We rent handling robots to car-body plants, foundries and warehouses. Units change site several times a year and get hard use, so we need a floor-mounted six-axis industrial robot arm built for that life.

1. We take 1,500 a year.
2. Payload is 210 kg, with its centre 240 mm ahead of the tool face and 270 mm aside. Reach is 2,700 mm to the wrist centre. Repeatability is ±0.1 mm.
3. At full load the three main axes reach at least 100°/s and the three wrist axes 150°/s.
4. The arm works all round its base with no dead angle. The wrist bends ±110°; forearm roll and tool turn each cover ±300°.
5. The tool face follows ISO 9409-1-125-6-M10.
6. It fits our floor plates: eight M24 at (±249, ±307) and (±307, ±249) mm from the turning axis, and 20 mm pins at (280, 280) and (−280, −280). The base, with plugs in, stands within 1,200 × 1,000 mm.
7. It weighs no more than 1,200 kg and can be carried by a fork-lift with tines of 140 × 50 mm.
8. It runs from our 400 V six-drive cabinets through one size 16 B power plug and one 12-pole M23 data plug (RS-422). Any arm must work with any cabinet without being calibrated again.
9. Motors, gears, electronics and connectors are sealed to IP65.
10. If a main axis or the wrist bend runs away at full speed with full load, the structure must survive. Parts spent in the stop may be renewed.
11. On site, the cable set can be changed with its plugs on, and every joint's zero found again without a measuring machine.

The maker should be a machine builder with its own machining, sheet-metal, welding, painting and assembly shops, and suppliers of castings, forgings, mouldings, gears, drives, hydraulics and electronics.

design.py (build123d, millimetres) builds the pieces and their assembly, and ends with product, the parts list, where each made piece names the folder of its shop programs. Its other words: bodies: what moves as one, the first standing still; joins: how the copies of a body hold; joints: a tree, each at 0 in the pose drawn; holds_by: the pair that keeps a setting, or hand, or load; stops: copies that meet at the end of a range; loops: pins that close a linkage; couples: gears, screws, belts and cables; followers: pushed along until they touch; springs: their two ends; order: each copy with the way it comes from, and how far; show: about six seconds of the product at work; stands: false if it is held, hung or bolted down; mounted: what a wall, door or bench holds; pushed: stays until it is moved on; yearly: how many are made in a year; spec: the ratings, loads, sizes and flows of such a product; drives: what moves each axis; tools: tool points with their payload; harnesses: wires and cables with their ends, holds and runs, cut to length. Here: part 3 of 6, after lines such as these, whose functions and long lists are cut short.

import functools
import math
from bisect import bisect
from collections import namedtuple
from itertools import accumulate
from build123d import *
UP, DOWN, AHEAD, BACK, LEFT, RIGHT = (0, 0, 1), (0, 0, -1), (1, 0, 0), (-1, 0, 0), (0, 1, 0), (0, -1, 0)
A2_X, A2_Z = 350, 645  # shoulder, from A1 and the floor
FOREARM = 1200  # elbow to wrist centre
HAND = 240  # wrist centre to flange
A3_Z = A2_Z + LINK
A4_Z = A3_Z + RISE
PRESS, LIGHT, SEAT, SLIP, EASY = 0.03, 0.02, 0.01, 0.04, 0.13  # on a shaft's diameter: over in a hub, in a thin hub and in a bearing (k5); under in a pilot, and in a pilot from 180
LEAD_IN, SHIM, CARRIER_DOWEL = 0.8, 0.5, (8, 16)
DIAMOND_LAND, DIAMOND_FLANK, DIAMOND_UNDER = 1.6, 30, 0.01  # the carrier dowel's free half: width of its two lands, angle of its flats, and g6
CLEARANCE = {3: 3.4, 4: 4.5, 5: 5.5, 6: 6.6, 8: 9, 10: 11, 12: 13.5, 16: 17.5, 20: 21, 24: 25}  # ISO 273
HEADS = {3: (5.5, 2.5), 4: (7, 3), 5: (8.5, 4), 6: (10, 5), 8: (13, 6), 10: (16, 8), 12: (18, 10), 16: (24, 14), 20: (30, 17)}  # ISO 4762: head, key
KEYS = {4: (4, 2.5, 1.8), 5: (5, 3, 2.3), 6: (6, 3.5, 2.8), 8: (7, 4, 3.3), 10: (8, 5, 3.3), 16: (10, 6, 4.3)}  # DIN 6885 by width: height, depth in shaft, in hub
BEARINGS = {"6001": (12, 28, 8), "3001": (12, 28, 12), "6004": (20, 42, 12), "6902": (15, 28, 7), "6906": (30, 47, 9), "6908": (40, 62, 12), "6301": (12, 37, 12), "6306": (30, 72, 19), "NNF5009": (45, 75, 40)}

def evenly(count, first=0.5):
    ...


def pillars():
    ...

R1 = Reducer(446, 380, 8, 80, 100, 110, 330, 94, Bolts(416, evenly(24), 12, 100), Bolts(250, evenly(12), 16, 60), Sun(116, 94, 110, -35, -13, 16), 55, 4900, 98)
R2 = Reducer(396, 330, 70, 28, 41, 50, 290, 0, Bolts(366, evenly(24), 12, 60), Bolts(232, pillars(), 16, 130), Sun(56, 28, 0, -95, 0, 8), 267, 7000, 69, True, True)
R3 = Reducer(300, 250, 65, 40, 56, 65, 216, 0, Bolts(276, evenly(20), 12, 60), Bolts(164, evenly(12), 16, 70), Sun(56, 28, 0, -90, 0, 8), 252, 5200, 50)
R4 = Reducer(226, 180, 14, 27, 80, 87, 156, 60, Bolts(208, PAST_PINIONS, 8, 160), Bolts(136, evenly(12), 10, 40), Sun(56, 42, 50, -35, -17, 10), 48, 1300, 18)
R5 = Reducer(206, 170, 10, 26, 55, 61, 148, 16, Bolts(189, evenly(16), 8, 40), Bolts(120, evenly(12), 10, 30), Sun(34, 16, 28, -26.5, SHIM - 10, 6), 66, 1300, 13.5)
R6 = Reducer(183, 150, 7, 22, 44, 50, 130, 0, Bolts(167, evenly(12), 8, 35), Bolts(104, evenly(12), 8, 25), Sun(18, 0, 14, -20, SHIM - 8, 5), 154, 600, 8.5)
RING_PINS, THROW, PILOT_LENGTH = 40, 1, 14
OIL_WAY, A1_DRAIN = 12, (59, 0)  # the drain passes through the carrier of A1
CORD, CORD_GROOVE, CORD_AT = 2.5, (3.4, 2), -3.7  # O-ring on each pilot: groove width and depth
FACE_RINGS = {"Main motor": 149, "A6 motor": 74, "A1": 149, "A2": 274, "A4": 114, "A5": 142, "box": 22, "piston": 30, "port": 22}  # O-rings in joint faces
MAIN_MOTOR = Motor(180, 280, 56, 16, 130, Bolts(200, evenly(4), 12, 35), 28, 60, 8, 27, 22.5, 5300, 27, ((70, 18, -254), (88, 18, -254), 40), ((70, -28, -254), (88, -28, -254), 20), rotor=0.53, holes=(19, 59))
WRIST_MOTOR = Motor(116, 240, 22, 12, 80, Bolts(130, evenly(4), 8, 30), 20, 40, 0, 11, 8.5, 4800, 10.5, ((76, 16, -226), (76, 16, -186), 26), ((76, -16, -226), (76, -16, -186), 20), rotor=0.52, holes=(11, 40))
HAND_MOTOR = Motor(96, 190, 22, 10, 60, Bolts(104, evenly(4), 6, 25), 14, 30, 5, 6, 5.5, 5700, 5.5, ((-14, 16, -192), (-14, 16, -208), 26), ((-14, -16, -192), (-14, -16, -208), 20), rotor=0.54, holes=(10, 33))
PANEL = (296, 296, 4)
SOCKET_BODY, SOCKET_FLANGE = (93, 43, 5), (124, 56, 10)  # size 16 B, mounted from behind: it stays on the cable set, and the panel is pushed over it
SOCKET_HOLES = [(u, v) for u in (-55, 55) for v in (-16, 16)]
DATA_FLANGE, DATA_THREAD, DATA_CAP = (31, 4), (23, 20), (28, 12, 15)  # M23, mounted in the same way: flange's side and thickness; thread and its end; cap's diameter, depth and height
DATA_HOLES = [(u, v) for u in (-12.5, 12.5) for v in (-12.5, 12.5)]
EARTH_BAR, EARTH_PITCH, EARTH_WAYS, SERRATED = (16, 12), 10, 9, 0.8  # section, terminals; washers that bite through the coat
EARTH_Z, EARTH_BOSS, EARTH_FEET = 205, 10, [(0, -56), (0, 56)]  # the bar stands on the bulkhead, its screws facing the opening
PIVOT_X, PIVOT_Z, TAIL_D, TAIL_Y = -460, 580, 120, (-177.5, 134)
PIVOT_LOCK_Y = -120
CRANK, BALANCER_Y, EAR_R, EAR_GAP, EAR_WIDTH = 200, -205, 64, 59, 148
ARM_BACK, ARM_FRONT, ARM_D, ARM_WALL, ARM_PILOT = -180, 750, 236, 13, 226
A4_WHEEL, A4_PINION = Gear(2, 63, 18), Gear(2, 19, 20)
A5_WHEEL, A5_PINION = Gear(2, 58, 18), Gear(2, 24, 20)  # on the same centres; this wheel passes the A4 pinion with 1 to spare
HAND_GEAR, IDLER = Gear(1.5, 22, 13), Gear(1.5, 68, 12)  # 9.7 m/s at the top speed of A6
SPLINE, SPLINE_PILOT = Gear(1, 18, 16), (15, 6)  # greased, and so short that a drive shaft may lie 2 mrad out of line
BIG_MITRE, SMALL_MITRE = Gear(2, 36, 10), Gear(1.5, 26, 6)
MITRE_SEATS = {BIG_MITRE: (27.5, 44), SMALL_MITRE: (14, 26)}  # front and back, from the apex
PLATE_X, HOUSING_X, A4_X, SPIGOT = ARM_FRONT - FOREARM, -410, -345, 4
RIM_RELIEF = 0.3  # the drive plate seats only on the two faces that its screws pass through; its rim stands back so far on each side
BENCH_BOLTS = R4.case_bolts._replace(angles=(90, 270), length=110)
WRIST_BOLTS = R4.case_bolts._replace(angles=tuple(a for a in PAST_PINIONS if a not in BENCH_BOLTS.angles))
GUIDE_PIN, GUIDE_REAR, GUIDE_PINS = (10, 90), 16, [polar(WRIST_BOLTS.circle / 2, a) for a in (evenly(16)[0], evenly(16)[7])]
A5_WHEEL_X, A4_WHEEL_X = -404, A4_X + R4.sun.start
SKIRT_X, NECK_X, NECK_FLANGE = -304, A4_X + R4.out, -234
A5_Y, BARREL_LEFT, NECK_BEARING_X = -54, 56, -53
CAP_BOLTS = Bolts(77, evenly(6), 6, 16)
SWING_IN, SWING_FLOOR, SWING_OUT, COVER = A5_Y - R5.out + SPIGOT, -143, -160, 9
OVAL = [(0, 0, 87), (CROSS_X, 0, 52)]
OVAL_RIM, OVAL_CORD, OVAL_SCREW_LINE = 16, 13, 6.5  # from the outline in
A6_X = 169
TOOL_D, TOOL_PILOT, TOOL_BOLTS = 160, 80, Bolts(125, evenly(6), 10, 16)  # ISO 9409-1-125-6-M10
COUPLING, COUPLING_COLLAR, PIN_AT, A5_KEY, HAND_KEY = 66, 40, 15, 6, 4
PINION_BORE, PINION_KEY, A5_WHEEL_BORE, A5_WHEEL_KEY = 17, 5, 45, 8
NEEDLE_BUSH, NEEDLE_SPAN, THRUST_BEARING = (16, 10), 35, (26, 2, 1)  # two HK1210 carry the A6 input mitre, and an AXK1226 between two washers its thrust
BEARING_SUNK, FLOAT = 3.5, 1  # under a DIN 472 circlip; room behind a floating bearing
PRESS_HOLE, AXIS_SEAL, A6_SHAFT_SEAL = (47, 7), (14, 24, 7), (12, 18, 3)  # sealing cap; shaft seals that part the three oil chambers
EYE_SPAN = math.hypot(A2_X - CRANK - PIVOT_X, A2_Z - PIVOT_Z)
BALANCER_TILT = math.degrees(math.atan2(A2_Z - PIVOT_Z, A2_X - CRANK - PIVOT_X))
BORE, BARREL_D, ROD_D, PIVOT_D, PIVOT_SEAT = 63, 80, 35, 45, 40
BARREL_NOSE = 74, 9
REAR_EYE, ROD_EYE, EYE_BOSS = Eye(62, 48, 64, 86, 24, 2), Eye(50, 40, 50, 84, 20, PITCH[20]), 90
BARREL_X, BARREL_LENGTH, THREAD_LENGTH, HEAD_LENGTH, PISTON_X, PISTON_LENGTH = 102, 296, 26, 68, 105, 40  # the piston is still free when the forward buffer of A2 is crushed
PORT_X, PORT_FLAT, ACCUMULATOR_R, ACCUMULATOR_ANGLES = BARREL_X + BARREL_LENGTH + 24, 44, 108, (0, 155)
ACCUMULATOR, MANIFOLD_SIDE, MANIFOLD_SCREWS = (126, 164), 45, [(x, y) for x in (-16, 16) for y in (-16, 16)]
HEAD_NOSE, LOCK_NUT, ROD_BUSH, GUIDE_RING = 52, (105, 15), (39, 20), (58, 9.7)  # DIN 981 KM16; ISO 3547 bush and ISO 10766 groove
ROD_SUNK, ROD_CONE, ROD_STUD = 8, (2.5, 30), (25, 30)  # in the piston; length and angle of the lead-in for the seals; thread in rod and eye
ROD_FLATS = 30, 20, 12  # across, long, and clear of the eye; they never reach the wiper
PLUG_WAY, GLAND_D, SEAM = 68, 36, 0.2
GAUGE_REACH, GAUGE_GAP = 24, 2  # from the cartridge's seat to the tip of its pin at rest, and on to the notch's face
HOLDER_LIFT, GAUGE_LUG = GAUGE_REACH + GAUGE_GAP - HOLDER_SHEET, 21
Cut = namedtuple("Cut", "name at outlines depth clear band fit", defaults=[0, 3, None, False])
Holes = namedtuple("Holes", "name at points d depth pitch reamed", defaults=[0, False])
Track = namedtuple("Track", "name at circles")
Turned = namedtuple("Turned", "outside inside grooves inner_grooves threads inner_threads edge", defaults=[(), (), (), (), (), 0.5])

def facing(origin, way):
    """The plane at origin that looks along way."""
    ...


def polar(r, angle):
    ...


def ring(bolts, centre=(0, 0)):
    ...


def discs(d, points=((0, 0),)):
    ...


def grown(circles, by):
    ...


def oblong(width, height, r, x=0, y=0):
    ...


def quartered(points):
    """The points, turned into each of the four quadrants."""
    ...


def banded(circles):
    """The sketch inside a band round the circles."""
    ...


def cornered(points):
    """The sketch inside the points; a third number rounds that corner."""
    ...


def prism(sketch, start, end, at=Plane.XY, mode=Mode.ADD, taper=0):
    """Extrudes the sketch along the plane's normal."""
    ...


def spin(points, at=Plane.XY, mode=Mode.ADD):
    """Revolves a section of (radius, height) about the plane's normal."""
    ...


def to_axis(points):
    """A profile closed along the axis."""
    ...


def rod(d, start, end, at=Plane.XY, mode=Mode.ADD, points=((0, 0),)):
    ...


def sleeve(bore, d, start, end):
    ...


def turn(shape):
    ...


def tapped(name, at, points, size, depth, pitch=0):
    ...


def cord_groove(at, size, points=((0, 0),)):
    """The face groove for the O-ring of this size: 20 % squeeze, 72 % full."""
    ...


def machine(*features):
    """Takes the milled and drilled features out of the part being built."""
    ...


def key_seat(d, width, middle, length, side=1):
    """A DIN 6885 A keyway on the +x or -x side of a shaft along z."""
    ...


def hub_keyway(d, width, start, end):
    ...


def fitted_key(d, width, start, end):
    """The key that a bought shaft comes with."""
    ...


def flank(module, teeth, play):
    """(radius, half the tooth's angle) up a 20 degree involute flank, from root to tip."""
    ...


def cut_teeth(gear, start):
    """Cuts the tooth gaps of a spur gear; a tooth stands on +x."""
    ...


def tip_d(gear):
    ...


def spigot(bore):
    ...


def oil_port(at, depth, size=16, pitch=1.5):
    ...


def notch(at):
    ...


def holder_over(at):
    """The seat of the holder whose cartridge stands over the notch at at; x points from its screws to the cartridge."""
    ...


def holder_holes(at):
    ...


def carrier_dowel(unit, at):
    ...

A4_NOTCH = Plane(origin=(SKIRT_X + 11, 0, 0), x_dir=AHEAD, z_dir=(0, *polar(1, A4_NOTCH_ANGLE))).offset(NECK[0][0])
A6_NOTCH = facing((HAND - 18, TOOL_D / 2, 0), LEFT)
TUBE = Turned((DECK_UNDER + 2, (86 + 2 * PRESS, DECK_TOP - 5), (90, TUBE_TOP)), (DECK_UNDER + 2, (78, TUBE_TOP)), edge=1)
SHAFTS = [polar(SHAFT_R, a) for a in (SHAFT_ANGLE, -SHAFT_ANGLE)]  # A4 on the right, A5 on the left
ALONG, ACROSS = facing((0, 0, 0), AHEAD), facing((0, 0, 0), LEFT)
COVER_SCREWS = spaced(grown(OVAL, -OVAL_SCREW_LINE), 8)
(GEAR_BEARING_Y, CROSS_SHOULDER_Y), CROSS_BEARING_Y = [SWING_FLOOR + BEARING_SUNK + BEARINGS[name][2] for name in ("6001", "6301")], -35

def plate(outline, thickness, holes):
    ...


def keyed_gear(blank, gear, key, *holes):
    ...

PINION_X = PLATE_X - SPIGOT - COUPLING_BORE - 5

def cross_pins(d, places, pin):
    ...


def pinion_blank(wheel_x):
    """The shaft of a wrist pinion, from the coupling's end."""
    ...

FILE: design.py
def pinion_key(wheel_x):
    return key_seat(PINION_BORE, PINION_KEY, wheel_x + A4_WHEEL.width / 2 - PINION_X, 16)


def pinion_shaft(wheel_x):
    with BuildPart() as shaft:
        turn(pinion_blank(wheel_x))
        cut_teeth(SPLINE, SPLINE_PILOT[1])
        machine(pinion_key(wheel_x))
    return shaft.part


def make_a4_pinion_shaft():
    return pinion_shaft(A4_WHEEL_X)


def make_a5_pinion_shaft():
    return pinion_shaft(A5_WHEEL_X)


# The hub carries the A5 wheel between the tube and a floating bearing in the drive plate, 21 from the middle of the teeth.
A5_TUBE_X, A5_HUB_X = -326, HOUSING_X - BEARINGS["6908"][2]
A5_HUB_SEATS, A5_HUB_END = (BEARINGS["6908"][0] + SEAT, A5_WHEEL_BORE + PRESS), A5_TUBE_X + 32

A5_HUB = Turned((A5_HUB_X, (A5_HUB_SEATS[0], HOUSING_X), (A5_HUB_SEATS[1], A5_WHEEL_X + A5_WHEEL.width), (49, A4_WHEEL_X - 2), (40, A5_HUB_END)), (A5_HUB_X, (26, A5_TUBE_X - 3), (28, A5_HUB_END)))
A5_HUB_KEY = key_seat(A5_WHEEL_BORE, A5_WHEEL_KEY, A5_WHEEL_X + A5_WHEEL.width / 2, 16, -1)  # opposite the broached keyway


def make_a5_hub():
    with BuildPart() as hub:
        turn(A5_HUB)
        hub_keyway(28, A5_KEY, A5_HUB_X, A5_HUB_END)
        machine(A5_HUB_KEY)
    return hub.part


PLATE_BACK, PLATE_FRONT, PLATE_THICK = facing((0, 0, PLATE_X - SPIGOT), DOWN), Plane.XY.offset(HOUSING_X), HOUSING_X - PLATE_X + SPIGOT
DRIVE_PLATE = Turned((PLATE_X - SPIGOT, (spigot(ARM_PILOT), PLATE_X + RIM_RELIEF), (ARM_D, HOUSING_X - SPIGOT - RIM_RELIEF), (spigot(ARM_PILOT), HOUSING_X)), (PLATE_X - SPIGOT, (HAND_MOTOR.pilot, HOUSING_X)), edge=1)
DRIVE_PLATE_WORK = [
    cord_groove(PLATE_BACK, FACE_RINGS["A6 motor"]),
    Cut("seal seats", PLATE_FRONT, discs(35, SHAFTS), PLATE_THICK - 10, 1),
    *[Cut("bearing seats", at, discs(BEARINGS["6004"][1], SHAFTS), BEARINGS["6004"][2], 1, None, True) for at in (PLATE_FRONT, PLATE_BACK)],
    Cut("hub bearing seat", PLATE_FRONT, discs(BEARINGS["6908"][1]), BEARINGS["6908"][2] + FLOAT, 1, 3, True),
    Holes("wrist screws", PLATE_FRONT, ring(WRIST_BOLTS), CLEARANCE[8], PLATE_THICK + 1),
    Holes("guide pins", PLATE_FRONT, GUIDE_PINS, GUIDE_PIN[0] - LIGHT, PLATE_THICK + 1, reamed=True),
    tapped("bench screws", PLATE_FRONT, ring(BENCH_BOLTS), 8, 20),
    tapped("A6 motor screws", PLATE_BACK, ring(HAND_MOTOR.bolts), 6, 17),
]


def make_drive_plate():
    with BuildPart() as drive:
        turn(DRIVE_PLATE)
        machine(*DRIVE_PLATE_WORK)
    return drive.part


# The pinions leave no room for an O-ring: anaerobic sealant closes the face toward the drive plate, and isn't drawn
GEAR_HOUSING = Turned((HOUSING_X - SPIGOT, (ARM_D, A4_X)), (HOUSING_X - SPIGOT, (ARM_PILOT, HOUSING_X), (R4.pilot - 8, A4_X - R4.back - 1), (R4.pilot, A4_X)), edge=1)
HOUSING_BACK = facing((0, 0, HOUSING_X), DOWN)
HOUSING_PLUGS = [facing((*polar(ARM_D / 2, a), (HOUSING_X + A4_X) / 2), (*polar(1, a), 0)) for a in (-78.75, 101.25)]
HOUSING_NOTCH, FLANGE_NOTCH = [Plane(ALONG.location.inverse() * at.location) for at in (A4_NOTCH, A6_NOTCH)]  # as turned pieces see them
GEAR_HOUSING_WORK = [
    *[Cut("pinion relief", HOUSING_BACK, discs(tip_d(gear) + 2, [(u, -v)]), x + gear.width + 2 - HOUSING_X, 1) for gear, (u, v), x in zip((A4_PINION, A5_PINION), SHAFTS, (A4_WHEEL_X, A5_WHEEL_X))],
    Holes("guide pins", HOUSING_BACK, [(x, -y) for x, y in GUIDE_PINS], GUIDE_PIN[0] + PRESS, GUIDE_PIN[1] - GUIDE_REAR - PLATE_THICK + 1, reamed=True),
    Holes("housing screws", Plane.XY.offset(A4_X), ring(R4.case_bolts), CLEARANCE[8], A4_X - HOUSING_X + 1),
    Cut("gauge holder flat", holder_over(HOUSING_NOTCH), [oblong(40, 68, 8, 12)], 0, 4),
    *holder_holes(HOUSING_NOTCH),
    *[hole for at in HOUSING_PLUGS for hole in oil_port(at, 34)],
]


def make_gear_housing():
    with BuildPart() as housing:
        turn(GEAR_HOUSING)
        machine(*GEAR_HOUSING_WORK)
    return housing.part


# ---------------------------------------------------------------- shafts, gears and covers of the wrist
BIG_BACK = MITRE_SEATS[BIG_MITRE][1]
SMALL_FRONT, SMALL_BACK = MITRE_SEATS[SMALL_MITRE]
A5_TUBE_END = -SMALL_BACK - SHIM - THRUST_BEARING[1] - 2 * THRUST_BEARING[2]
NEEDLE_SEAT, NEEDLE_XS = NEEDLE_BUSH[0] - SEAT, [A5_TUBE_END - NEEDLE_BUSH[1] - 0.5 - x for x in (NEEDLE_SPAN, 0)]  # N6, also under the mitre gear's grip
A5_TUBE = Turned((A5_TUBE_X, (28 + PRESS, A5_HUB_END), (30 + SEAT, NECK_X + BEARINGS["6306"][2]), (35, NECK_BEARING_X - BEARINGS["6906"][2]), (30 + SEAT, -BIG_BACK - SHIM), (28 + LIGHT, A5_TUBE_END)),
                 (A5_TUBE_X, (A6_SHAFT_SEAL[1], A5_TUBE_X + A6_SHAFT_SEAL[2] + 0.5), (14, NEEDLE_XS[0] - 1), (NEEDLE_SEAT, A5_TUBE_END)))
A5_TUBE_KEYS = [key_seat(28, A5_KEY, A5_TUBE_X + 16, 25), key_seat(28, A5_KEY, A5_TUBE_END - 7, 12)]


def make_a5_tube():
    with BuildPart() as tube:
        turn(A5_TUBE)
        machine(*A5_TUBE_KEYS)
    return tube.part


A6_COUPLING_X, A6_SHAFT_D = PLATE_X, 12
A6_SHAFT_X = PLATE_X - SPIGOT + HAND_MOTOR.reach + 2
A6_COUPLING = Turned((A6_COUPLING_X, (24, A6_SHAFT_X + 28)), (A6_COUPLING_X, (HAND_MOTOR.shaft, A6_SHAFT_X), (A6_SHAFT_D, A6_SHAFT_X + 28)), edge=1)
A6_COUPLING_WORK = [Cut("key slot", facing((12, 0, A6_COUPLING_X), AHEAD), [[(-4, 0, 2.5), (23, 0, 2.5)]], 6.5, 0.5), cross_pins(24, [A6_SHAFT_X + PIN_AT], 4)]
A6_SHAFT_WORK = [key_seat(A6_SHAFT_D, 4, -(SMALL_FRONT + SMALL_BACK) / 2, 10), cross_pins(A6_SHAFT_D, [A6_SHAFT_X + PIN_AT], 4)]


def make_a6_coupling():
    with BuildPart() as coupling:
        turn(A6_COUPLING)
        machine(*A6_COUPLING_WORK)
    return coupling.part


def make_a6_shaft():
    with BuildPart() as shaft:
        rod(A6_SHAFT_D, A6_SHAFT_X, -SMALL_FRONT)
        machine(*A6_SHAFT_WORK)
    return shaft.part


CAP_BEARING_Y = 31
IDLER_SPACER, IDLER_LIP = 2, 1.5
HAND_GEAR_Y = SWING_FLOOR - IDLER_SPACER - IDLER.width
SHAFT_END_Y, SHAFT_GROOVE = HAND_GEAR_Y - 2.2, (11.5, HAND_GEAR_Y - 1.1, HAND_GEAR_Y)  # DIN 471
AXIS_SHAFT = Turned((SHAFT_END_Y, (12 + SEAT, GEAR_BEARING_Y), (13.9, SMALL_FRONT), (14 + PRESS, SMALL_BACK + SHIM), (17, CAP_BEARING_Y), (12 + SEAT, CAP_BEARING_Y + 8)), grooves=[SHAFT_GROOVE], edge=0.3)
CROSS_SHAFT = Turned((SHAFT_END_Y, (12 + SEAT, CROSS_SHOULDER_Y), (17, CROSS_BEARING_Y - 7), (15 + SEAT, -SMALL_BACK - SHIM), (14 + PRESS, -SMALL_FRONT)), grooves=[SHAFT_GROOVE], edge=0.3)
AXIS_SHAFT_KEYS, CROSS_SHAFT_KEYS = [[key_seat(12, HAND_KEY, HAND_GEAR_Y + HAND_GEAR.width / 2, 12), key_seat(14, 5, s * (SMALL_FRONT + SMALL_BACK) / 2, 10)] for s in (1, -1)]


def make_axis_shaft():
    with BuildPart() as shaft:
        turn(AXIS_SHAFT)
        machine(*AXIS_SHAFT_KEYS)
    return shaft.part


def make_cross_shaft():
    with BuildPart() as shaft:
        turn(CROSS_SHAFT)
        machine(*CROSS_SHAFT_KEYS)
    return shaft.part


GEAR_SPACER = SWING_FLOOR + BEARING_SUNK - HAND_GEAR_Y - HAND_GEAR.width
IDLER_BLANK = Turned((-IDLER_LIP, (40, 0), (tip_d(IDLER), IDLER.width)), (-IDLER_LIP, (24, 0), (28 - SEAT, IDLER.width)))


def make_a6_idler():
    return keyed_gear(IDLER_BLANK, IDLER, 0)


CAP_TOP = BARREL_LEFT + 9
BEARING_CAP = Turned((CAP_BEARING_Y, (40, 42), (60 - SLIP, BARREL_LEFT), (94, CAP_TOP)), (CAP_BEARING_Y, (28, CAP_BEARING_Y + 8 + FLOAT), (22, CAP_BEARING_Y + 12), (0, CAP_TOP)), [(60 - 2 * CORD_GROOVE[1], 47, 47 + CORD_GROOVE[0])], edge=0.8)
BEARING_CAP_SCREWS = Holes("screws", Plane.XY.offset(CAP_TOP), ring(CAP_BOLTS), CLEARANCE[6], 10)


def make_bearing_cap():
    with BuildPart() as cap:
        turn(BEARING_CAP)
        machine(BEARING_CAP_SCREWS)
    return cap.part


COVER_TRACK = Track("O-ring groove", facing((0, 0, 0), DOWN), grown(OVAL, -OVAL_CORD))  # the cover seats metal on metal, so the groove alone sets the squeeze
OVAL_COVER_WORK = [Cut("joint face", COVER_TRACK.at, [grown(OVAL, 2)]), COVER_TRACK, Cut("screw seats", Plane.XY.offset(COVER), discs(15, COVER_SCREWS), 4, 1), Holes("screws", Plane.XY.offset(COVER - 4), COVER_SCREWS, CLEARANCE[6], COVER)]


@functools.cache
def oval_cover_skin():
    with BuildPart() as skin:
        prism(banded(OVAL), 0, COVER)
        fillet(skin.faces().sort_by(Axis.Z)[-1].edges(), 7)
    return skin.part


def make_oval_cover():
    with BuildPart() as cover:
        add(oval_cover_skin())
        machine(*OVAL_COVER_WORK)
    return cover.part


def make_cover_ring():
    """A round O-ring as it lies in the cover's groove."""
    path = banded(COVER_TRACK.circles).wire()
    with BuildPart() as cord:
        with BuildSketch(Plane(path @ 0, z_dir=path % 0)):
            Circle(CORD / 2)
        sweep(path=path)
    return cord.part


TOOL_X = A6_X + R6.out
TOOL_FLANGE = Turned((TOOL_X - SPIGOT, (TOOL_D, HAND)), (TOOL_X - SPIGOT, (R6.carrier, TOOL_X), (40, HAND - 8), (TOOL_PILOT, HAND)), [(TOOL_D - 3, HAND - 10, HAND - 8)], edge=1)
TOOL_FACE, FLANGE_DOWEL = Plane.XY.offset(HAND), carrier_dowel(R6, facing((0, 0, TOOL_X), DOWN))
TOOL_FLANGE_WORK = [Cut("screw wells", TOOL_FACE, discs(14.5, ring(R6.out_bolts)), 8.5, 1), Holes("carrier screws", TOOL_FACE.offset(-8.5), ring(R6.out_bolts), CLEARANCE[8], 13),
                    tapped("tool screws", TOOL_FACE, ring(TOOL_BOLTS), TOOL_BOLTS.size, 13), Holes("tool pin", TOOL_FACE, [(TOOL_BOLTS.circle / 2, 0)], 10, 10, reamed=True),
                    FLANGE_DOWEL, notch(FLANGE_NOTCH)]


def make_tool_flange():
    with BuildPart() as flange:
        turn(TOOL_FLANGE)
        machine(*TOOL_FLANGE_WORK)
    return flange.part


# ---------------------------------------------------------------- counterbalance
PIVOT_BEARING = BEARINGS["NNF5009"]
BARREL_END = BARREL_X + BARREL_LENGTH
HEAD_END, ROD_X = BARREL_END + HEAD_LENGTH, PISTON_X + PISTON_LENGTH - ROD_SUNK
EYE_LOCK = tapped("set screw", facing((ROD_EYE.reach - 20, 0, ROD_EYE.thickness / 2), UP), [(0, 0)], 6, 11)


def eye_work(eye):
    faces = [facing((0, 0, s * eye.thickness / 2), (0, 0, s)) for s in (1, -1)]
    shank = facing((eye.reach, 0, 0), AHEAD)
    return [*[Cut("side face", at, discs(EYE_BOSS + 4)) for at in faces], Cut("bearing seat", faces[0], discs(PIVOT_BEARING[1] - PRESS), eye.thickness + 1, 1, 5, True),
            Cut("shank face", shank, [oblong(eye.thickness + 24, eye.neck + 24, 12)]), tapped("shank thread", shank, [(0, 0)], eye.thread, 34, eye.pitch), *[EYE_LOCK] * (eye is ROD_EYE)]


@functools.cache
def eye_skin(eye):
    half, core, end = eye.thickness / 2, PIVOT_BEARING[1] / 2 - 3.5, eye.reach - 5.5
    with BuildPart() as skin:
        prism(banded([(0, 0, eye.r), (end, 8 - eye.neck / 2, 8), (end, eye.neck / 2 - 8, 8)]), 0, half - 2, taper=2)
        fillet(skin.edges().group_by(Axis.Z)[-1], 3)
        spin(to_axis([(EYE_BOSS / 2 + 0.5, half - 3), (EYE_BOSS / 2, half)]))
        spin(to_axis([(core, 0), (core + 1, half)]), mode=Mode.SUBTRACT)
        mirror(about=Plane.XY)
    return skin.part


def pivot_eye(eye):
    with BuildPart() as part:
        add(eye_skin(eye))
        machine(*eye_work(eye))
    return part.part


def make_rear_eye():
    return pivot_eye(REAR_EYE)


def make_rod_eye():
    return pivot_eye(ROD_EYE)


NOSE_X, NOSE_RING = BARREL_END - BARREL_NOSE[1], BARREL_END - 4.5
CYLINDER_BARREL = Turned((BARREL_X, (BARREL_D, NOSE_X), (spigot(BARREL_NOSE[0]), BARREL_END)), (BARREL_X, (BORE, BARREL_END)), [(BARREL_NOSE[0] - 2 * CORD_GROOVE[1], NOSE_RING - CORD_GROOVE[0] / 2, NOSE_RING + CORD_GROOVE[0] / 2)],
                         threads=[(BARREL_D, 2, BARREL_X, BARREL_X + THREAD_LENGTH + LOCK_NUT[1] + 4), (BARREL_D, 2, NOSE_X, NOSE_X - THREAD_LENGTH - 4)], edge=1.5)
CYLINDER_CAP = Turned((REAR_EYE.reach - 28, (REAR_EYE.thread, REAR_EYE.reach), (94, BARREL_X + THREAD_LENGTH)), (REAR_EYE.reach - 28, (0, BARREL_X), (BARREL_D, BARREL_X + THREAD_LENGTH)), [(21, REAR_EYE.reach - 4, REAR_EYE.reach)],
                      [(BARREL_D + 0.6, BARREL_X, BARREL_X + 4)], [(REAR_EYE.thread, 2, REAR_EYE.reach - 28, REAR_EYE.reach - 4)], [(BARREL_D, 2, BARREL_X + THREAD_LENGTH, BARREL_X + 4)], 1.5)


def spanner_holes(d, z):
    return [Holes("spanner hole", facing((0, s * d / 2, z), (0, s, 0)), [(0, 0)], 6, 4) for s in (1, -1)]


BREATHER_AT = facing((0, -31, REAR_EYE.reach), DOWN)
CAP_WORK = [tapped("breather", BREATHER_AT, [(0, 0)], 8, BARREL_X - REAR_EYE.reach + 3, 1), *spanner_holes(94, (REAR_EYE.reach + BARREL_X) / 2)]
BUSH_X, ROD_SEAL_X, WIPER_X, GUIDE_RING_X, PISTON_SEAL_X = PORT_X + 4, HEAD_END - 10.5, HEAD_END - 3, PISTON_X + 6, PISTON_X + 25
CYLINDER_HEAD = Turned((NOSE_X - THREAD_LENGTH, (98, HEAD_END - 10), (HEAD_NOSE, HEAD_END)),
                       (NOSE_X - THREAD_LENGTH, (BARREL_D, NOSE_X + 0.5), (BARREL_NOSE[0], BARREL_END), (44, BUSH_X), (ROD_BUSH[0], BUSH_X + ROD_BUSH[1]), (ROD_D + 0.4, HEAD_END)), (),
                       [(BARREL_D + 0.6, NOSE_X - 4, NOSE_X + 0.5), (ROD_D + 8, ROD_SEAL_X - 6.3, ROD_SEAL_X), (ROD_D + 8, WIPER_X - 4, WIPER_X)], (), [(BARREL_D, 2, NOSE_X - THREAD_LENGTH, NOSE_X - 4)], 1.5)
PORTS = [Plane(origin=(*polar(PORT_FLAT, a), PORT_X), z_dir=(*polar(1, a), 0), x_dir=DOWN) for a in ACCUMULATOR_ANGLES]
HEAD_WORK = [*[feature for at in PORTS for feature in (Cut("port face", at, [oblong(MANIFOLD_SIDE + 2, 66, 10)], 0, 6), cord_groove(at, FACE_RINGS["port"]), Holes("oil way", at, [(0, 0)], 7, 24), tapped("manifold screws", at, MANIFOLD_SCREWS, 6, 14))],
             *spanner_holes(98, HEAD_END - 20)]


def make_cylinder_barrel():
    with BuildPart() as barrel:
        turn(CYLINDER_BARREL)
    return barrel.part


def make_cylinder_cap():
    with BuildPart() as cap:
        turn(CYLINDER_CAP)
        machine(*CAP_WORK)
    return cap.part


def make_cylinder_head():
    with BuildPart() as head:
        turn(CYLINDER_HEAD)
        machine(*HEAD_WORK)
    return head.part


PISTON = Turned((PISTON_X, (BORE - 0.4, PISTON_X + PISTON_LENGTH)), (PISTON_X, (32, PISTON_X + 20), (CLEARANCE[20], ROD_X), (ROD_D + SLIP, PISTON_X + PISTON_LENGTH)),
                [(GUIDE_RING[0], GUIDE_RING_X, GUIDE_RING_X + GUIDE_RING[1]), (BORE - 10, PISTON_SEAL_X, PISTON_SEAL_X + 8)], edge=1)
ROD_END = round(EYE_SPAN - ROD_EYE.reach)
ROD_FACES = facing((0, 0, ROD_X), DOWN), facing((0, 0, ROD_END), UP)
# The stud is jammed in the rod. The rod is held by its flats and the eye drawn onto its end face with 300 N m, or 75 kN against a pull of 34; a set screw locks it.
ROD_WORK = [*[Cut("spanner flat", facing((s * ROD_FLATS[0] / 2, 0, ROD_END - ROD_FLATS[2] - ROD_FLATS[1] / 2), (s, 0, 0)), [oblong(ROD_FLATS[1], ROD_D + 5, 8)]) for s in (1, -1)],
            *[feature for at in ROD_FACES for feature in (Cut("end face", at, discs(ROD_D + 4), 0, 1), tapped("end thread", at, [(0, 0)], ROD_EYE.thread, 38))]]
PISTON_GROOVE = cord_groove(Plane.XY.offset(ROD_X), FACE_RINGS["piston"])


def make_piston():
    with BuildPart() as piston:
        turn(PISTON)
        machine(PISTON_GROOVE)
    return piston.part


def make_piston_rod():
    r, (length, angle) = ROD_D / 2, ROD_CONE
    land = r - length * math.tan(math.radians(angle))
    with BuildPart() as bar:
        spin(to_axis([(land, ROD_X), (r, ROD_X + length), (r, ROD_END - length), (land, ROD_END)]))
        machine(*ROD_WORK)
    return bar.part


MANIFOLD_PORT = ACCUMULATOR_R - PORT_FLAT
MANIFOLD_LENGTH, MANIFOLD_FOOT = MANIFOLD_PORT + 24, facing((0, 0, 0), DOWN)
ACCUMULATOR_AT, SERVICE_AT = facing((MANIFOLD_SIDE / 2 - 0.5, 0, MANIFOLD_PORT), AHEAD), facing((0, 0.5 - MANIFOLD_SIDE / 2, 30), RIGHT)
MANIFOLD_WORK = [Cut("foot", MANIFOLD_FOOT, [oblong(MANIFOLD_SIDE + 10, MANIFOLD_SIDE + 10, 12)], 0, 1), Cut("accumulator face", ACCUMULATOR_AT, discs(34), 0, 1), Cut("service face", SERVICE_AT, discs(24), 0, 1),
                 Holes("oil way", MANIFOLD_FOOT, [(0, 0)], 10, MANIFOLD_PORT), *[Holes("screws", at, MANIFOLD_SCREWS, CLEARANCE[6], MANIFOLD_LENGTH / 2 + 1) for at in (MANIFOLD_FOOT, Plane.XY.offset(MANIFOLD_LENGTH))],
                 Holes("cross way", SERVICE_AT, [(0, 0)], 7, MANIFOLD_SIDE / 2), tapped("accumulator port", ACCUMULATOR_AT, [(0, 0)], 18, 16, 1.5), tapped("service port", SERVICE_AT, [(0, 0)], 12, 13, 1.5)]


def make_manifold():
    with BuildPart() as manifold:
        Box(MANIFOLD_SIDE, MANIFOLD_SIDE, MANIFOLD_LENGTH, align=(Align.CENTER, Align.CENTER, Align.MIN))
        machine(*MANIFOLD_WORK)
    return manifold.part


# Both pins are measured to the right from the middle of their bearing.
TAIL_FACE, EAR_FACE, BEARING_HALF = BALANCER_Y - TAIL_Y[0], EAR_WIDTH / 2 - 2, PIVOT_BEARING[2] / 2
PIVOT_NECK = PIVOT_SEAT - 4  # the set screw stands in this groove
# The rear pin's thinner end passes freely through the bearing, and is pressed into the column up to its shoulder.
REAR_PIN = Turned((TAIL_FACE - 70, (PIVOT_SEAT + 1.5 * PRESS, TAIL_FACE), (PIVOT_D - 0.02, BEARING_HALF - 0.5)), grooves=[(PIVOT_NECK, BALANCER_Y - PIVOT_LOCK_Y - 6.5, BALANCER_Y - PIVOT_LOCK_Y + 6.5)], edge=1)
REAR_PIN_THREAD = tapped("cap screw", Plane.XY.offset(BEARING_HALF - 0.5), [(0, 0)], 12, 26)
PIVOT_CAP = Turned((BEARING_HALF, (54, BEARING_HALF + 5), (98, BEARING_HALF + 12)), (BEARING_HALF, (CLEARANCE[12], BEARING_HALF + 6), (20, BEARING_HALF + 12)), edge=1)
CRANK_PIN = Turned((13 - EAR_WIDTH / 2, (PIVOT_D - 0.02, EAR_FACE), (84, EAR_FACE + 6)), edge=1)
CRANK_PIN_SCREWS = Holes("screws", Plane.XY.offset(EAR_FACE + 6), [polar(33, a) for a in evenly(4)], CLEARANCE[8], 7)
THRUST_RING = Turned((0, (54, -TAIL_FACE - BEARING_HALF)), (0, (PIVOT_D + 0.2, -TAIL_FACE - BEARING_HALF)))


def make_rear_pin():
    with BuildPart() as pin:
        turn(REAR_PIN)
        machine(REAR_PIN_THREAD)
    return pin.part


def make_pivot_cap():
    with BuildPart() as cap:
        turn(PIVOT_CAP)
    return cap.part


def make_crank_pin():
    with BuildPart() as pin:
        turn(CRANK_PIN)
        machine(CRANK_PIN_SCREWS)
    return pin.part


def make_thrust_ring():
    with BuildPart() as spacer:
        turn(THRUST_RING)
    return spacer.part


# ---------------------------------------------------------------- bought cycloidal reducers; cranks and discs stand still in the carrier and the spur teeth are left off
Inside = namedtuple("Inside", "z race pin crank_r crank pillar_r pillar")


def inside_of(unit):
    """A reducer's inner proportions; z(f) is the height at the fraction f of its length."""
    race = round(0.03 * unit.carrier)
    room = unit.carrier / 2 - race - unit.sun.d / 2
    return Inside(lambda f: round(f * (unit.out + unit.back) - unit.back, 1), race, race / 2.5, unit.sun.d / 2 + room / 2, round(0.3 * room), 0.4 * unit.carrier, 0.042 * unit.carrier)


def crank_points(unit, shift=0):
    return [(x + shift, y) for x, y in (polar(inside_of(unit).crank_r, a) for a in evenly(3, 0))]


def pillar_shapes(unit, more=0):
    size, bolts = inside_of(unit), unit.out_bolts
    points, r = (ring(bolts), 0.75 * bolts.size) if unit.through else ([polar(size.pillar_r, a) for a in pillars()], size.pillar)
    return [[(*p, r + more) for p in points[4 * k:4 * k + 4]] for k in range(3)]


MAIN_BEARING, DISC = (0.17, 0.62), (0.34, 0.475)


def carrier_thread(unit):
    return min(round(0.26 * (unit.out + unit.back)), 2 * unit.out_bolts.size) + 1


def make_reducer_case(unit):
    size, r, bolts = inside_of(unit), spigot(unit.pilot) / 2, unit.case_bolts
    bore, (wide, deep) = unit.carrier / 2 + size.race, CORD_GROOVE
    tail = [(r - 4, -unit.back), (r - 4, -PILOT_LENGTH)] if unit.back > PILOT_LENGTH else []
    start = -min(unit.back, PILOT_LENGTH)
    with BuildPart() as case:
        spin([(bore, -unit.back), *tail, (r - LEAD_IN, start), (r, start + LEAD_IN), (r, CORD_AT - wide / 2), (unit.pilot / 2 - deep, CORD_AT - wide / 2), (unit.pilot / 2 - deep, CORD_AT + wide / 2), (r, CORD_AT + wide / 2), (r, 0),
              (unit.d / 2 - 1, 0), (unit.d / 2, 1), (unit.d / 2, unit.flange - 1), (unit.d / 2 - 1, unit.flange), (r, unit.flange), (r, unit.front), (bore, unit.front),
              (bore, size.z(0.615)), (bore - size.pin, size.z(0.615)), (bore - size.pin, size.z(0.335)), (bore, size.z(0.335))])
        rod(1.6 * size.pin, size.z(0.335), size.z(0.615), points=[polar(bore - size.pin, a) for a in evenly(RING_PINS)])
        rod(bolts.size if unit.tapped else CLEARANCE[bolts.size], 0, unit.flange, mode=Mode.SUBTRACT, points=ring(bolts))
        if unit is R1:  # flutes between the screws
            rod(30, 40, unit.flange, mode=Mode.SUBTRACT, points=[polar(unit.d / 2 - 2, a) for a in evenly(24, 0)])
    return case.part


def make_reducer_carrier(unit):
    size, r, bolts, sun = inside_of(unit), spigot(unit.carrier) / 2, unit.out_bolts, unit.sun
    seat = unit.carrier / 2 - size.race
    with BuildPart() as carrier:
        spin(to_axis([(seat, size.z(0.615)), (seat, size.z(0.77)), (r, size.z(0.77)), (r, unit.out - LEAD_IN), (r - LEAD_IN, unit.out)]))
        for pillar in pillar_shapes(unit):
            prism(banded(pillar), size.z(0.33), size.z(0.615))
        sleeve(sun.d + 0.1, 2 * seat, size.z(0.15), size.z(0.33))
        rod(size.crank + 0.05, size.z(0.15), size.z(0.7), mode=Mode.SUBTRACT, points=crank_points(unit))
        if unit.hollow:
            rod(unit.hollow, size.z(0.6), unit.out, mode=Mode.SUBTRACT)
        if unit.through:
            rod(CLEARANCE[bolts.size], size.z(0.15), unit.out, mode=Mode.SUBTRACT, points=ring(bolts))
        else:
            rod(bolts.size, unit.out - carrier_thread(unit), unit.out, mode=Mode.SUBTRACT, points=ring(bolts))
        if unit is R1:
            rod(OIL_WAY, size.z(0.6), unit.out, mode=Mode.SUBTRACT, points=[A1_DRAIN])
        if unit in (R4, R6):
            rod(CARRIER_DOWEL[0] + SLIP, unit.out - CARRIER_DOWEL[1] / 2 - 1, unit.out, mode=Mode.SUBTRACT, points=carrier_dowel(unit, Plane.XY).points)
    return carrier.part


def make_reducer_sun(unit):
    size, sun = inside_of(unit), unit.sun
    with BuildPart() as shaft:
        end = [((sun.seat + PRESS) / 2, sun.start), ((sun.seat + PRESS) / 2, sun.shoulder), (sun.d / 2, sun.shoulder)] if sun.seat else [(sun.d / 2, sun.start)]
        collar = lambda a, b: [(sun.d / 2, a), (sun.d / 2 + 1.5, a), (sun.d / 2 + 1.5, b), (sun.d / 2, b)]
        spin(to_axis([*end, *collar(size.z(0.125), size.z(0.15) - 0.05), *collar(size.z(0.33) + 0.05, size.z(0.36))[:3]]))
        if sun.seat:
            fitted_key(sun.seat, sun.key, sun.start + 1, sun.shoulder - 1)
        else:
            hub_keyway(sun.bore, sun.key, sun.start, size.z(0.3))
        if sun.bore:
            rod(sun.bore + (0 if sun.seat else PRESS + 0.01), sun.start, unit.out if sun.seat else size.z(0.3), mode=Mode.SUBTRACT)
    return shaft.part


def make_reducer_crank(unit):
    size = inside_of(unit)
    with BuildPart() as crank:
        rod(size.crank, size.z(0.02), size.z(0.7))
        rod(2 * size.crank_r - unit.sun.d - 0.6, size.z(0.02), size.z(0.115))
        for f, way in zip(DISC, (1, -1)):
            rod(1.4 * size.crank, size.z(f), size.z(f + 0.125), points=[(way * THROW, 0)])
    return crank.part


def make_reducer_disc(unit):
    size = inside_of(unit)
    r, thickness = unit.carrier / 2 + size.race - 1.8 * size.pin - THROW - 0.3, 0.125 * (unit.out + unit.back)
    with BuildPart() as disc:
        with BuildSketch():
            Circle(r)
            with PolarLocations(r + size.pin, RING_PINS - 1):
                Circle(2 * size.pin, mode=Mode.SUBTRACT)
            Circle(unit.sun.d / 2 + 2 + THROW, mode=Mode.SUBTRACT)
            with Locations(*crank_points(unit)):
                Circle(0.7 * size.crank + 0.02, mode=Mode.SUBTRACT)
            add([banded(pillar) for pillar in pillar_shapes(unit, THROW + 0.3)], mode=Mode.SUBTRACT)
        extrude(amount=thickness)
    return disc.part


def make_main_bearing(unit, outer):
    """One ring of an angular-contact main bearing."""
    race, width = inside_of(unit).race, 0.145 * (unit.out + unit.back)
    return make_ring(unit.carrier + 0.1, unit.carrier + 2 * race, width) if outer else make_ring(unit.carrier - 2 * race, unit.carrier, width)


def make_reducer_seal(unit):
    return make_lip_seal(spigot(unit.carrier), unit.carrier + 2 * inside_of(unit).race, 0.08 * (unit.out + unit.back))


# ---------------------------------------------------------------- bought servo motors
def motor_stack(motor):
    """Where the front bearing, stator, brake, rear bearing and resolver begin and end."""
    rear = motor.cap - motor.length
    return {"front": (-motor.flange - 4, -4), "stator": (0.68 * rear, -motor.flange - 14), "brake": (rear + 18, 0.74 * rear), "rear": (rear, rear + motor.flange), "resolver": (rear - 16, rear - 4)}


def make_motor_housing(motor):
    stack, rear, half = motor_stack(motor), motor.cap - motor.length, motor.side / 2
    corner = motor.bolts.circle / 2 * math.sqrt(2) - half - 1.25 * motor.bolts.size - 1
    with BuildPart() as housing:
        prism(banded(oblong(motor.side, motor.side, 0.16 * motor.side)), -motor.flange, 0)
        prism(cornered([(*p, 6) for pair in quartered([(half - 1, corner), (corner, half - 1)]) for p in pair]), rear, -motor.flange)
        for seam in (-motor.flange - 22, 0.72 * rear):
            spin([(half - 2, seam), (motor.side, seam), (motor.side, seam + 2), (half - 2, seam + 2)], mode=Mode.SUBTRACT)
        spin(to_axis([(0.38 * motor.side, rear), (0.37 * motor.side, -motor.length, 6)]))
        spin(to_axis([((motor.pilot - SLIP) / 2, 0), ((motor.pilot - SLIP) / 2, 3), (motor.pilot / 2 - 0.5, 3.5)]))
        ties = [polar(0.45 * motor.side, a) for a in evenly(4)]  # heads of the tie screws on the end shield, and a boss and four screws on the cap
        rod(0.06 * motor.side, rear - 0.03 * motor.side, rear, points=ties)
        rod(0.06 * motor.side, -motor.length - 2, -motor.length, points=[polar(0.28 * motor.side, a) for a in evenly(4)])
        rod(0.3 * motor.side, -motor.length - 2, -motor.length)
        if motor is WRIST_MOTOR:
            prism(banded(oblong(36, 58, 6, 49)), 3 - motor.length, rear + 7)
        add(make_motor_sockets(motor), mode=Mode.SUBTRACT)
        rod(CLEARANCE[motor.bolts.size], -motor.flange, 0, mode=Mode.SUBTRACT, points=ring(motor.bolts))
        journal, seat, bore = motor.shaft / 2 + 0.5, motor.shaft + 4, motor.stator * motor.side / 2
        spin(to_axis([(journal, 4), (journal, stack["front"][1]), (seat, stack["front"][1]), (seat, stack["front"][0]), (bore, stack["front"][0]), (bore, stack["rear"][1]), (seat, stack["rear"][1]), (seat, rear - 18)]), mode=Mode.SUBTRACT)
    return housing.part


def make_motor_sockets(motor):
    """The plated block that carries the sockets for power and signal."""
    outline, start, end = {MAIN_MOTOR: (oblong(20, 84, 4, 62), 4, 48), WRIST_MOTOR: (oblong(30, 62, 6, 76), 2, 30), HAND_MOTOR: (oblong(30, 62, 12, -14), -4, 1)}[motor]
    with BuildPart() as block:
        prism(banded(outline), start - motor.length, end - motor.length)
        for root, mouth, d in (motor.power, motor.signal):
            way = Vector(mouth) - Vector(root)
            rod(d, 0, way.length, facing(root, way))
            rod(d - 4, way.length - 1, way.length, facing(root, way), Mode.SUBTRACT)
    return block.part


def make_motor_shaft(motor):
    stack, (neck, pilot) = motor_stack(motor), SPLINE_PILOT
    with BuildPart() as shaft:
        rod(motor.shaft, stack["resolver"][0], 4)
        rod(motor.shaft + 5, stack["rear"][1], stack["front"][0])
        if motor.key:
            turn(Turned((4, (motor.shaft + (PRESS if motor is MAIN_MOTOR else -0.02), motor.reach))))
            fitted_key(motor.shaft, motor.key, 7, motor.reach - 2)
        else:
            turn(Turned((3, (neck, motor.reach - pilot - SPLINE.width), (motor.shaft - 0.1, motor.reach - pilot), (neck, motor.reach))))
            cut_teeth(SPLINE, motor.reach - pilot - SPLINE.width)
    return shaft.part

def make_motor_ring(motor, part):
    """Stator, rotor, brake, resolver, or a bearing's inner or outer ring."""
    stack, mean, gap, shell, seat = motor_stack(motor), 1.5 * motor.shaft + 2, motor.rotor * motor.side, motor.stator * motor.side, 2 * motor.shaft + 8
    bore, d = {"stator": (gap + 1.6, shell), "rotor": (motor.shaft + 5, gap), "brake": (motor.shaft + 5.6, shell), "resolver": (motor.shaft + 0.8, seat), "inner": (motor.shaft, mean), "outer": (mean + 0.1, seat)}[part]
    start, end = stack.get(part.replace("rotor", "stator"), stack["front"])
    with BuildPart() as piece:
        sleeve(bore, d, 0, end - start - 0.2 * (part == "inner"))
        if part == "rotor":
            rod(motor.holes[0], 0, end - start, mode=Mode.SUBTRACT, points=[polar(motor.holes[1] / 2, a) for a in evenly(8)])
        if part in ("inner", "outer"):  # the row of balls is one ring
            with Locations((0, 0, (end - start) / 2)):
                Torus(mean / 2, 3 + 0.05 * (part == "outer"), mode=Mode.ADD if part == "inner" else Mode.SUBTRACT)
    return piece.part


# ---------------------------------------------------------------- other bought parts
def make_mitre_gear(gear, bore, key):
    """A catalogue Zerol mitre gear; the cone's apex is the origin, and a tooth stands on +x. Its curved teeth are drawn straight"""
    front, back = MITRE_SEATS[gear]
    cone = gear.module * gear.teeth / math.sqrt(2)
    small = 1 - gear.width / cone
    spot = lambda up, f: (f * (cone + up) / math.sqrt(2), f * (cone - up) / math.sqrt(2))
    virtual = gear.teeth * math.sqrt(2)
    side = [polar(r, 180 / virtual - a) for r, a in flank(gear.module, virtual, 0.1 * gear.module)]
    outline = [(x - cone, y) for x, y in side] + [(x - cone, -y) for x, y in side[::-1]]
    gap = Solid.make_loft([Wire.make_polygon([(spot(up, f)[0], f * y, spot(up, f)[1]) for up, y in outline]) for f in (small - 0.04, 1.03)], True)
    heel, toe = spot(-2.2 * gear.module, 1), spot(-2.2 * gear.module, small)
    with BuildPart() as mitre:
        spin([(bore / 2, front), (toe[0] - 2, front), (toe[0] - 1.5, toe[1]), toe, spot(gear.module, small), spot(gear.module, 1), heel, (bore / 2 + 6, heel[1]), (bore / 2 + 6, back), (bore / 2, back)])
        with PolarLocations(0, gear.teeth, 180 / gear.teeth):
            add(gap, mode=Mode.SUBTRACT)
        hub_keyway(bore, key, front, back)
    return mitre.part


def make_ring(bore, d, width):
    with BuildPart() as part:
        sleeve(bore, d, 0, width)
    return part.part


def make_bearing(name, part):
    """The inner ring, the outer ring, or the cage with its balls or rollers."""
    bore, d, width = BEARINGS[name]
    pitch, r, rollers, apart = (bore + d) / 4, min(0.14 * (d - bore), 0.3 * width), name == "NNF5009", width / 4 * (name == "3001")
    rows = [Pos(0, 0, z) for z in {width / 2 - apart, width / 2 + apart}]
    with BuildPart() as piece:
        if part == "cage":
            sleeve(2 * pitch - r / 2, 2 * pitch + r / 2, width / 2 - apart - r / 4, width / 2 + apart + r / 4)
            with Locations(*rows), PolarLocations(pitch, int((2.8 if rollers else 1.9) * pitch / r)):
                Cylinder(r, width - 10) if rollers else Sphere(r)
        else:
            inside, outside = (bore, 2 * pitch - 1.2 * r) if part == "inner ring" else (2 * pitch + 1.2 * r, d)
            turn(Turned((0, (outside, width)), (0, (inside, width)), edge=0.3))
            if rollers:
                spin([(pitch + s * (r + 0.02), z) for s, z in ((-1, 4.95), (1, 4.95), (1, width - 4.95), (-1, width - 4.95))], mode=Mode.SUBTRACT)
            else:
                with Locations(*rows):
                    Torus(pitch, r + 0.02, mode=Mode.SUBTRACT)
    return piece.part


def make_lip_seal(shaft, d, width, flare=0.1):
    """Drawn free: its lips stand into the shaft and, by flare, into the bore."""
    a, b = shaft / 2, d / 2
    wall, lip = 0.3 * (b - a), 0.12 * (b - a)
    with BuildPart() as seal:
        spin([(a - lip, 0), (a - lip + wall, 0), (a + wall, 0.6 * width), (b - wall, 0.6 * width), (b + flare - wall, 0), (b + flare, 0), (b + flare, 0.3 * width), (b, width), (a + wall / 2, width), (a - lip, 0.3 * width)])
    return seal.part


def make_o_ring(bore):
    """The O-ring that seals in this bore."""
    with BuildPart() as cord:
        Torus(bore / 2 - CORD_GROOVE[1] + CORD / 2, CORD / 2)
    return cord.part


def hexagon(across, start, end, mode=Mode.ADD):
    prism(cornered([polar(across / math.sqrt(3), a) for a in evenly(6, 0)]), start, end, mode=mode)


def make_screw(size, length):
    head, key = HEADS[size]
    with BuildPart() as screw:
        spin(to_axis([(0.4 * size, -length), (size / 2, 0.1 * size - length), (size / 2, 0), (head / 2, 0), (head / 2, 0.9 * size), (head / 2 - 0.1 * size, size)]))
        hexagon(key, 0.45 * size, size, Mode.SUBTRACT)
    return screw.part


def make_set_screw(size, length):
    with BuildPart() as screw:
        turn(Turned((-length, (size, 0)), edge=0.6))
        hexagon(size / 2, -0.39 * length, 0, Mode.SUBTRACT)
    return screw.part


def make_nut(size, across, height):
    with BuildPart() as nut:
        hexagon(across, 0, height)
        rod(size, 0, height, mode=Mode.SUBTRACT)
    return nut.part


def make_lock_nut():
    d, height = LOCK_NUT
    with BuildPart() as nut:
        spin([(BARREL_D / 2, 0), (d / 2 - 5, 0), (d / 2, 3), (d / 2, height), (BARREL_D / 2, height)])
        with Locations((0, 0, height / 2)), PolarLocations(d / 2, 4, 45):
            Box(7, 8, height, mode=Mode.SUBTRACT)
    return nut.part


def make_shim(bore, d, key):
    with BuildPart() as washer:
        sleeve(bore + 0.1, d, 0, SHIM)
        hub_keyway(bore, key, 0, SHIM)
    return washer.part


def make_guide_ring():
    with BuildPart() as band:
        sleeve(GUIDE_RING[0], BORE - SLIP, 0, GUIDE_RING[1] - 0.2)
        with Locations((BORE / 2, 0, 0)):
            Box(10, 2, 3 * GUIDE_RING[1], mode=Mode.SUBTRACT)
    return band.part


def make_shaft_collar():
    with BuildPart() as collar:
        sleeve(A6_SHAFT_D + 0.02, 22, 0, 12)
        rod(6, 0, 12, facing((0, 0, 6), AHEAD), Mode.SUBTRACT)
    return collar.part


def make_end_cap():
    d, height = PRESS_HOLE
    with BuildPart() as cap:
        turn(Turned((0, (d + 0.2, height)), (0, (d - 4, height - 2), (0, height))))
    return cap.part


def make_breather():
    with BuildPart() as breather:
        turn(Turned((-6, (8, 0), (10, 7))))
        hexagon(11, 0, 4)
        rod(4, -6, 7, mode=Mode.SUBTRACT)  # the sintered filter in this bore is left out
    return breather.part


def make_earth_bar():
    """The wires go in from -x, and the terminal screws stand on top."""
    (width, height), terminals = EARTH_BAR, [(0, EARTH_PITCH * (k - EARTH_WAYS // 2)) for k in range(EARTH_WAYS)]
    with BuildPart() as bar:
        plate(oblong(width, 2 * EARTH_FEET[1][1] + width, 1), height, [(8.4, EARTH_FEET)])
        rod(5.5, -width / 2, width / 2, Plane.YZ, Mode.SUBTRACT, [(y, height / 2) for _, y in terminals])
        rod(7, height, height + 4, points=terminals)
        with Locations(*[(x, y, height + 4) for x, y in terminals]):
            Box(8, 1.2, 3, mode=Mode.SUBTRACT)
    return bar.part


def make_dowel(d, length):
    with BuildPart() as dowel:
        turn(Turned((0, (d, length))))
    return dowel.part


def make_diamond_dowel(d, length):
    """Its lands clock a carrier that its pilot centres; the flats leave room along the radius."""
    r, head = d / 2, (d - DIAMOND_UNDER) / 2
    waist = DIAMOND_LAND / 2 + r * math.tan(math.radians(DIAMOND_FLANK))
    with BuildPart() as dowel:
        add(make_dowel(d + LIGHT, length))
        spin([(head, length / 2), (d, length / 2), (d, length), (head, length)], mode=Mode.SUBTRACT)
        for s in (1, -1):
            prism(cornered([(s * x, s * y) for x, y in ((r, -r), (r, r), (DIAMOND_LAND / 2, r), (waist, 0), (DIAMOND_LAND / 2, -r))]), length / 2, length, mode=Mode.SUBTRACT)
    return dowel.part


def make_key(width, length):
    ends, r = (length - width) / 2, width / 2 + 0.01  # tight in a P9 keyway
    with BuildPart() as key:
        prism(banded([(-ends, 0, r), (ends, 0, r)]), -KEYS[width][1], KEYS[width][0] - KEYS[width][1])
    return key.part


def make_circlip(bore, d, thickness=1.2):
    with BuildPart() as clip:
        sleeve(bore, d, 0, thickness)
        prism(cornered([(0, 0), (d, -d / 4), (d, d / 4)]), 0, thickness, mode=Mode.SUBTRACT)
    return clip.part


def make_oil_plug(d):
    with BuildPart() as plug:
        turn(Turned((-9, (d, 1))))
        hexagon(d / 2, -4, 1, Mode.SUBTRACT)
    return plug.part


def make_mastering_cartridge():
    with BuildPart() as cartridge:
        turn(Turned((-GAUGE_REACH, (3, -GAUGE_LUG), (6, -8), (8, 0), (14, 8), (20, 17))))  # pin, guide, thread and cap are one piece
        hexagon(17, 0, 5)
        prism(banded(oblong(24, 2, 0.5)), 15, 17, mode=Mode.SUBTRACT)
    return cartridge.part


def make_accumulator():
    r, length = ACCUMULATOR[0] / 2, ACCUMULATOR[1]
    with BuildPart() as shell:
        spin(to_axis([(9, -12), (9, 0), (12, 0), (12, 16), (22, 16), (r, 34, 48), (r, length / 2 + 13), (r + 1, length / 2 + 16), (r, length / 2 + 19), (r, length - 2, 48), (18, length + 16), (14, length + 16), (14, length + 26)]))
        hexagon(27, 0, 12)
        spin(to_axis([(5, -12), (5, 22), (21, 22), (r - 6, 38, 44), (r - 6, length - 6, 44), (16, length + 10)]), mode=Mode.SUBTRACT)
    return shell.part


def make_pressure_gauge():
    with BuildPart() as gauge:
        spin(to_axis([(6, -10), (6, 10), (25, 10, 3), (25, 32), (22, 32), (22, 30)]))
        hexagon(17, 0, 8)
    return gauge.part


def make_fill_valve():
    with BuildPart() as valve:
        turn(Turned((-10, (12, 14), (19, 32))))
        hexagon(17, 0, 8)
    return valve.part


def make_bellows():
    """Twelve folds, 370 long when laid flat; its cuffs are stretched over the head's nose and the rod's end."""
    start, end, folds, root, crest, wall = HEAD_END - 10, EYE_SPAN - ROD_EYE.reach, 12, 20.5, 36, 0.9
    wide, narrow = HEAD_NOSE / 2 - 0.7, ROD_D / 2 - 0.5
    ends = [HEAD_END + 2 + k * (end - HEAD_END - 12) / (2 * folds) for k in range(2 * folds + 1)]
    outside = [p for k, z in enumerate(ends) for p in ([(crest, z - wall), (crest, z + wall)] if k % 2 else [(root + 1, z)])]
    inside = [p for k, z in enumerate(ends) for p in ([(crest - 1, z)] if k % 2 else [(root, z - wall), (root, z + wall)])]
    with BuildPart() as bellows:
        spin([(wide, start), (wide + 2.7, start), (wide + 2.7, HEAD_END + 1.2), *outside, (narrow + 2.5, end - 8), (narrow + 2.5, end - 1), (narrow, end - 1), (narrow, end - 10), *inside[-2::-1], (root, HEAD_END + 0.2), (wide, HEAD_END + 0.2)])
    return bellows.part


GLAND_HOLD, GLAND_STUB = 20, 12


def make_gland(bore):
    with BuildPart() as gland:
        spin([(15.5, -GLAND_STUB), (GLAND_D / 2, -GLAND_STUB), (GLAND_D / 2, 0), (19, 0), (19, 10), (21, 10), (21, 26, 4), (bore / 2, 26), (bore / 2, 14), (15.5, 10)])
        hexagon(41, 0, 6)
        rod(31, 0, 6, mode=Mode.SUBTRACT)
    return gland.part


def make_tube_bush():
    """Its bell mouth keeps the conduit off the tube's edge."""
    r = TUBE.inside[1][0] / 2
    with BuildPart() as bush:
        spin([(r - 3, -20), (r - 1, -20), (r + 0.04, -18), (r + 0.04, 0), (r + 3, 0), (r + 3, 10, 2), (r - 4, 10, 4.9), (r - 4, -14)])
    return bush.part


def make_cable_clamp(size, bore):
    """Its two halves are laid round the cable and then screwed down; they are drawn as one"""
    outline, middle = oblong(size.length, size.width, 8), size.height / 2
    with BuildPart() as clamp:
        plate(outline, size.height, [(CLEARANCE[6], size.screws)])
        prism(banded(outline) - banded(grown(outline, -1)), middle - SEAM, middle + SEAM, mode=Mode.SUBTRACT)
        rod(bore, -20, 20, facing((0, 0, middle), AHEAD), Mode.SUBTRACT)
    return clamp.part


SOCKET_HEIGHT, HOOD_HEIGHT, BACK_SHELL, SOCKET_THREAD = 28, 112, 14, 9.5


def make_motor_socket():
    with BuildPart() as socket:
        prism(banded(oblong(*SOCKET_FLANGE[:2], 4)), -PANEL[2] - SOCKET_FLANGE[2], -PANEL[2])
        rod(4, -PANEL[2] - SOCKET_THREAD, -PANEL[2], mode=Mode.SUBTRACT, points=SOCKET_HOLES)
        prism(banded(oblong(*SOCKET_BODY)), -PANEL[2], SOCKET_HEIGHT)
        prism(banded(oblong(84, 34, 3)), -PANEL[2] - BACK_SHELL, 0)
        prism(banded(oblong(84, 34, 3)), 14, SOCKET_HEIGHT, mode=Mode.SUBTRACT)
    return socket.part


def make_motor_plug():
    with BuildPart() as hood:
        prism(banded(grown(oblong(84, 34, 3), PRESS / 2)), -12, 0)  # the sprung contacts are one tight block
        prism(banded(oblong(94, 44, 5)), 0, 20)
        prism(cornered([(-46, 20), (46, 20), (44, 52, 12), (22, 78), (-22, 78), (-44, 52, 12)]), -21, 21, Plane.XZ)
        hexagon(36, 78, 88)
        spin(to_axis([(17, 88), (17, HOOD_HEIGHT, 5)]))
        rod(8, -26, 26, Plane.XZ, points=[(-30, 10), (30, 10)])
    return hood.part


def make_data_socket():
    with BuildPart() as socket:
        prism(banded(oblong(DATA_FLANGE[0], DATA_FLANGE[0], 2)), -PANEL[2] - DATA_FLANGE[1], -PANEL[2])
        rod(3, -PANEL[2] - DATA_FLANGE[1], -PANEL[2], mode=Mode.SUBTRACT, points=DATA_HOLES)
        rod(DATA_THREAD[0], -PANEL[2], DATA_THREAD[1])
        rod(DATA_THREAD[0] - 4, 8, DATA_THREAD[1], mode=Mode.SUBTRACT)
    return socket.part


def make_data_cap():
    d, depth, height = DATA_CAP
    with BuildPart() as cap:
        turn(Turned((0, (d, height)), (0, (DATA_THREAD[0], depth), (0, height))))
    return cap.part


def make_port_cap():
    with BuildPart() as cap:
        turn(Turned((-PANEL[2] - 2, (20, 22))))
        hexagon(24, 0, 8)
    return cap.part


# ---------------------------------------------------------------- where each copy stands, what carries it, and the order of assembly
LINK_AT, ARM_AT, WRIST_AT = Pos(A2_X, 0, A2_Z), Pos(A2_X, 0, A3_Z), Pos(A2_X + FOREARM, 0, A4_Z)
FORWARD, SIDEWAYS = WRIST_AT * ALONG.location, WRIST_AT * ACROSS.location
BALANCER_AT = Pos(PIVOT_X, BALANCER_Y, PIVOT_Z) * Rot(0, -BALANCER_TILT, 0)
ROD_AT, FLIP = BALANCER_AT * ALONG.location, Rot(180, 0, 0)
REDUCERS = {"A1": R1, "A2": R2, "A3": R3, "A4": R4, "A5": R5, "A6": R6}
MOTORS = {"Main motor": MAIN_MOTOR, "Wrist motor": WRIST_MOTOR, "A6 motor": HAND_MOTOR}
# The wrist is a differential: the A5 motor also turns with A4, and the A6 motor with A4 and A5.
# Rotor, inner races and shaft of each are one rigid part; here each share of its turn is one hinge in a row of bodies
ROTORS = {axis: [f"{axis} rotor"] for axis in REDUCERS} | {"A5": ["A5 rotor", "A5 shaft"], "A6": ["A6 rotor", "A6 races", "A6 shaft"]}
PLACES, BODIES, JOINS = {}, {"base": []}, []


def fit(piece, carrier, *places):
    """Notes copies of a piece at these places on a body, and gives their names."""
    first = len(PLACES.setdefault(piece, []))
    PLACES[piece] += places
    names = [f"{piece}-{first + k + 1}" for k in range(len(places))]
    BODIES.setdefault(carrier, []).extend(names)
    return names


def copies(piece, shape):
    return [place * shape for place in PLACES[piece]]


def point(at, x=0, y=0, z=0):
    return [round(v, 3) for v in (at * Pos(x, y, z)).position]


def way(at, direction=UP):
    return [round(v, 6) for v in (at * Pos(direction)).position - at.position]


def put(names, direction, travel):
    return {"put": names, "from": list(direction), "travel": travel}


def group(name, first, *more):
    return {"group": name, "steps": [{"put": first}, *more]}


def pressed(names, *others, join="press"):
    JOINS.extend([name, other, join] for name in names for other in others)
    return names


def screws(carrier, at, points, size, length):
    """The step that puts cap screws in, their heads on the plane at."""
    return put(fit(f"Screw M{size}x{length}", carrier, *[at * Pos(*p) for p in points]), way(at), length + 2)


def bolted(carrier, at, bolts):
    return screws(carrier, at, ring(bolts), bolts.size, bolts.length)


def screwed_in(piece, carrier, at, travel=30):
    return put(fit(piece, carrier, at), way(at), travel)
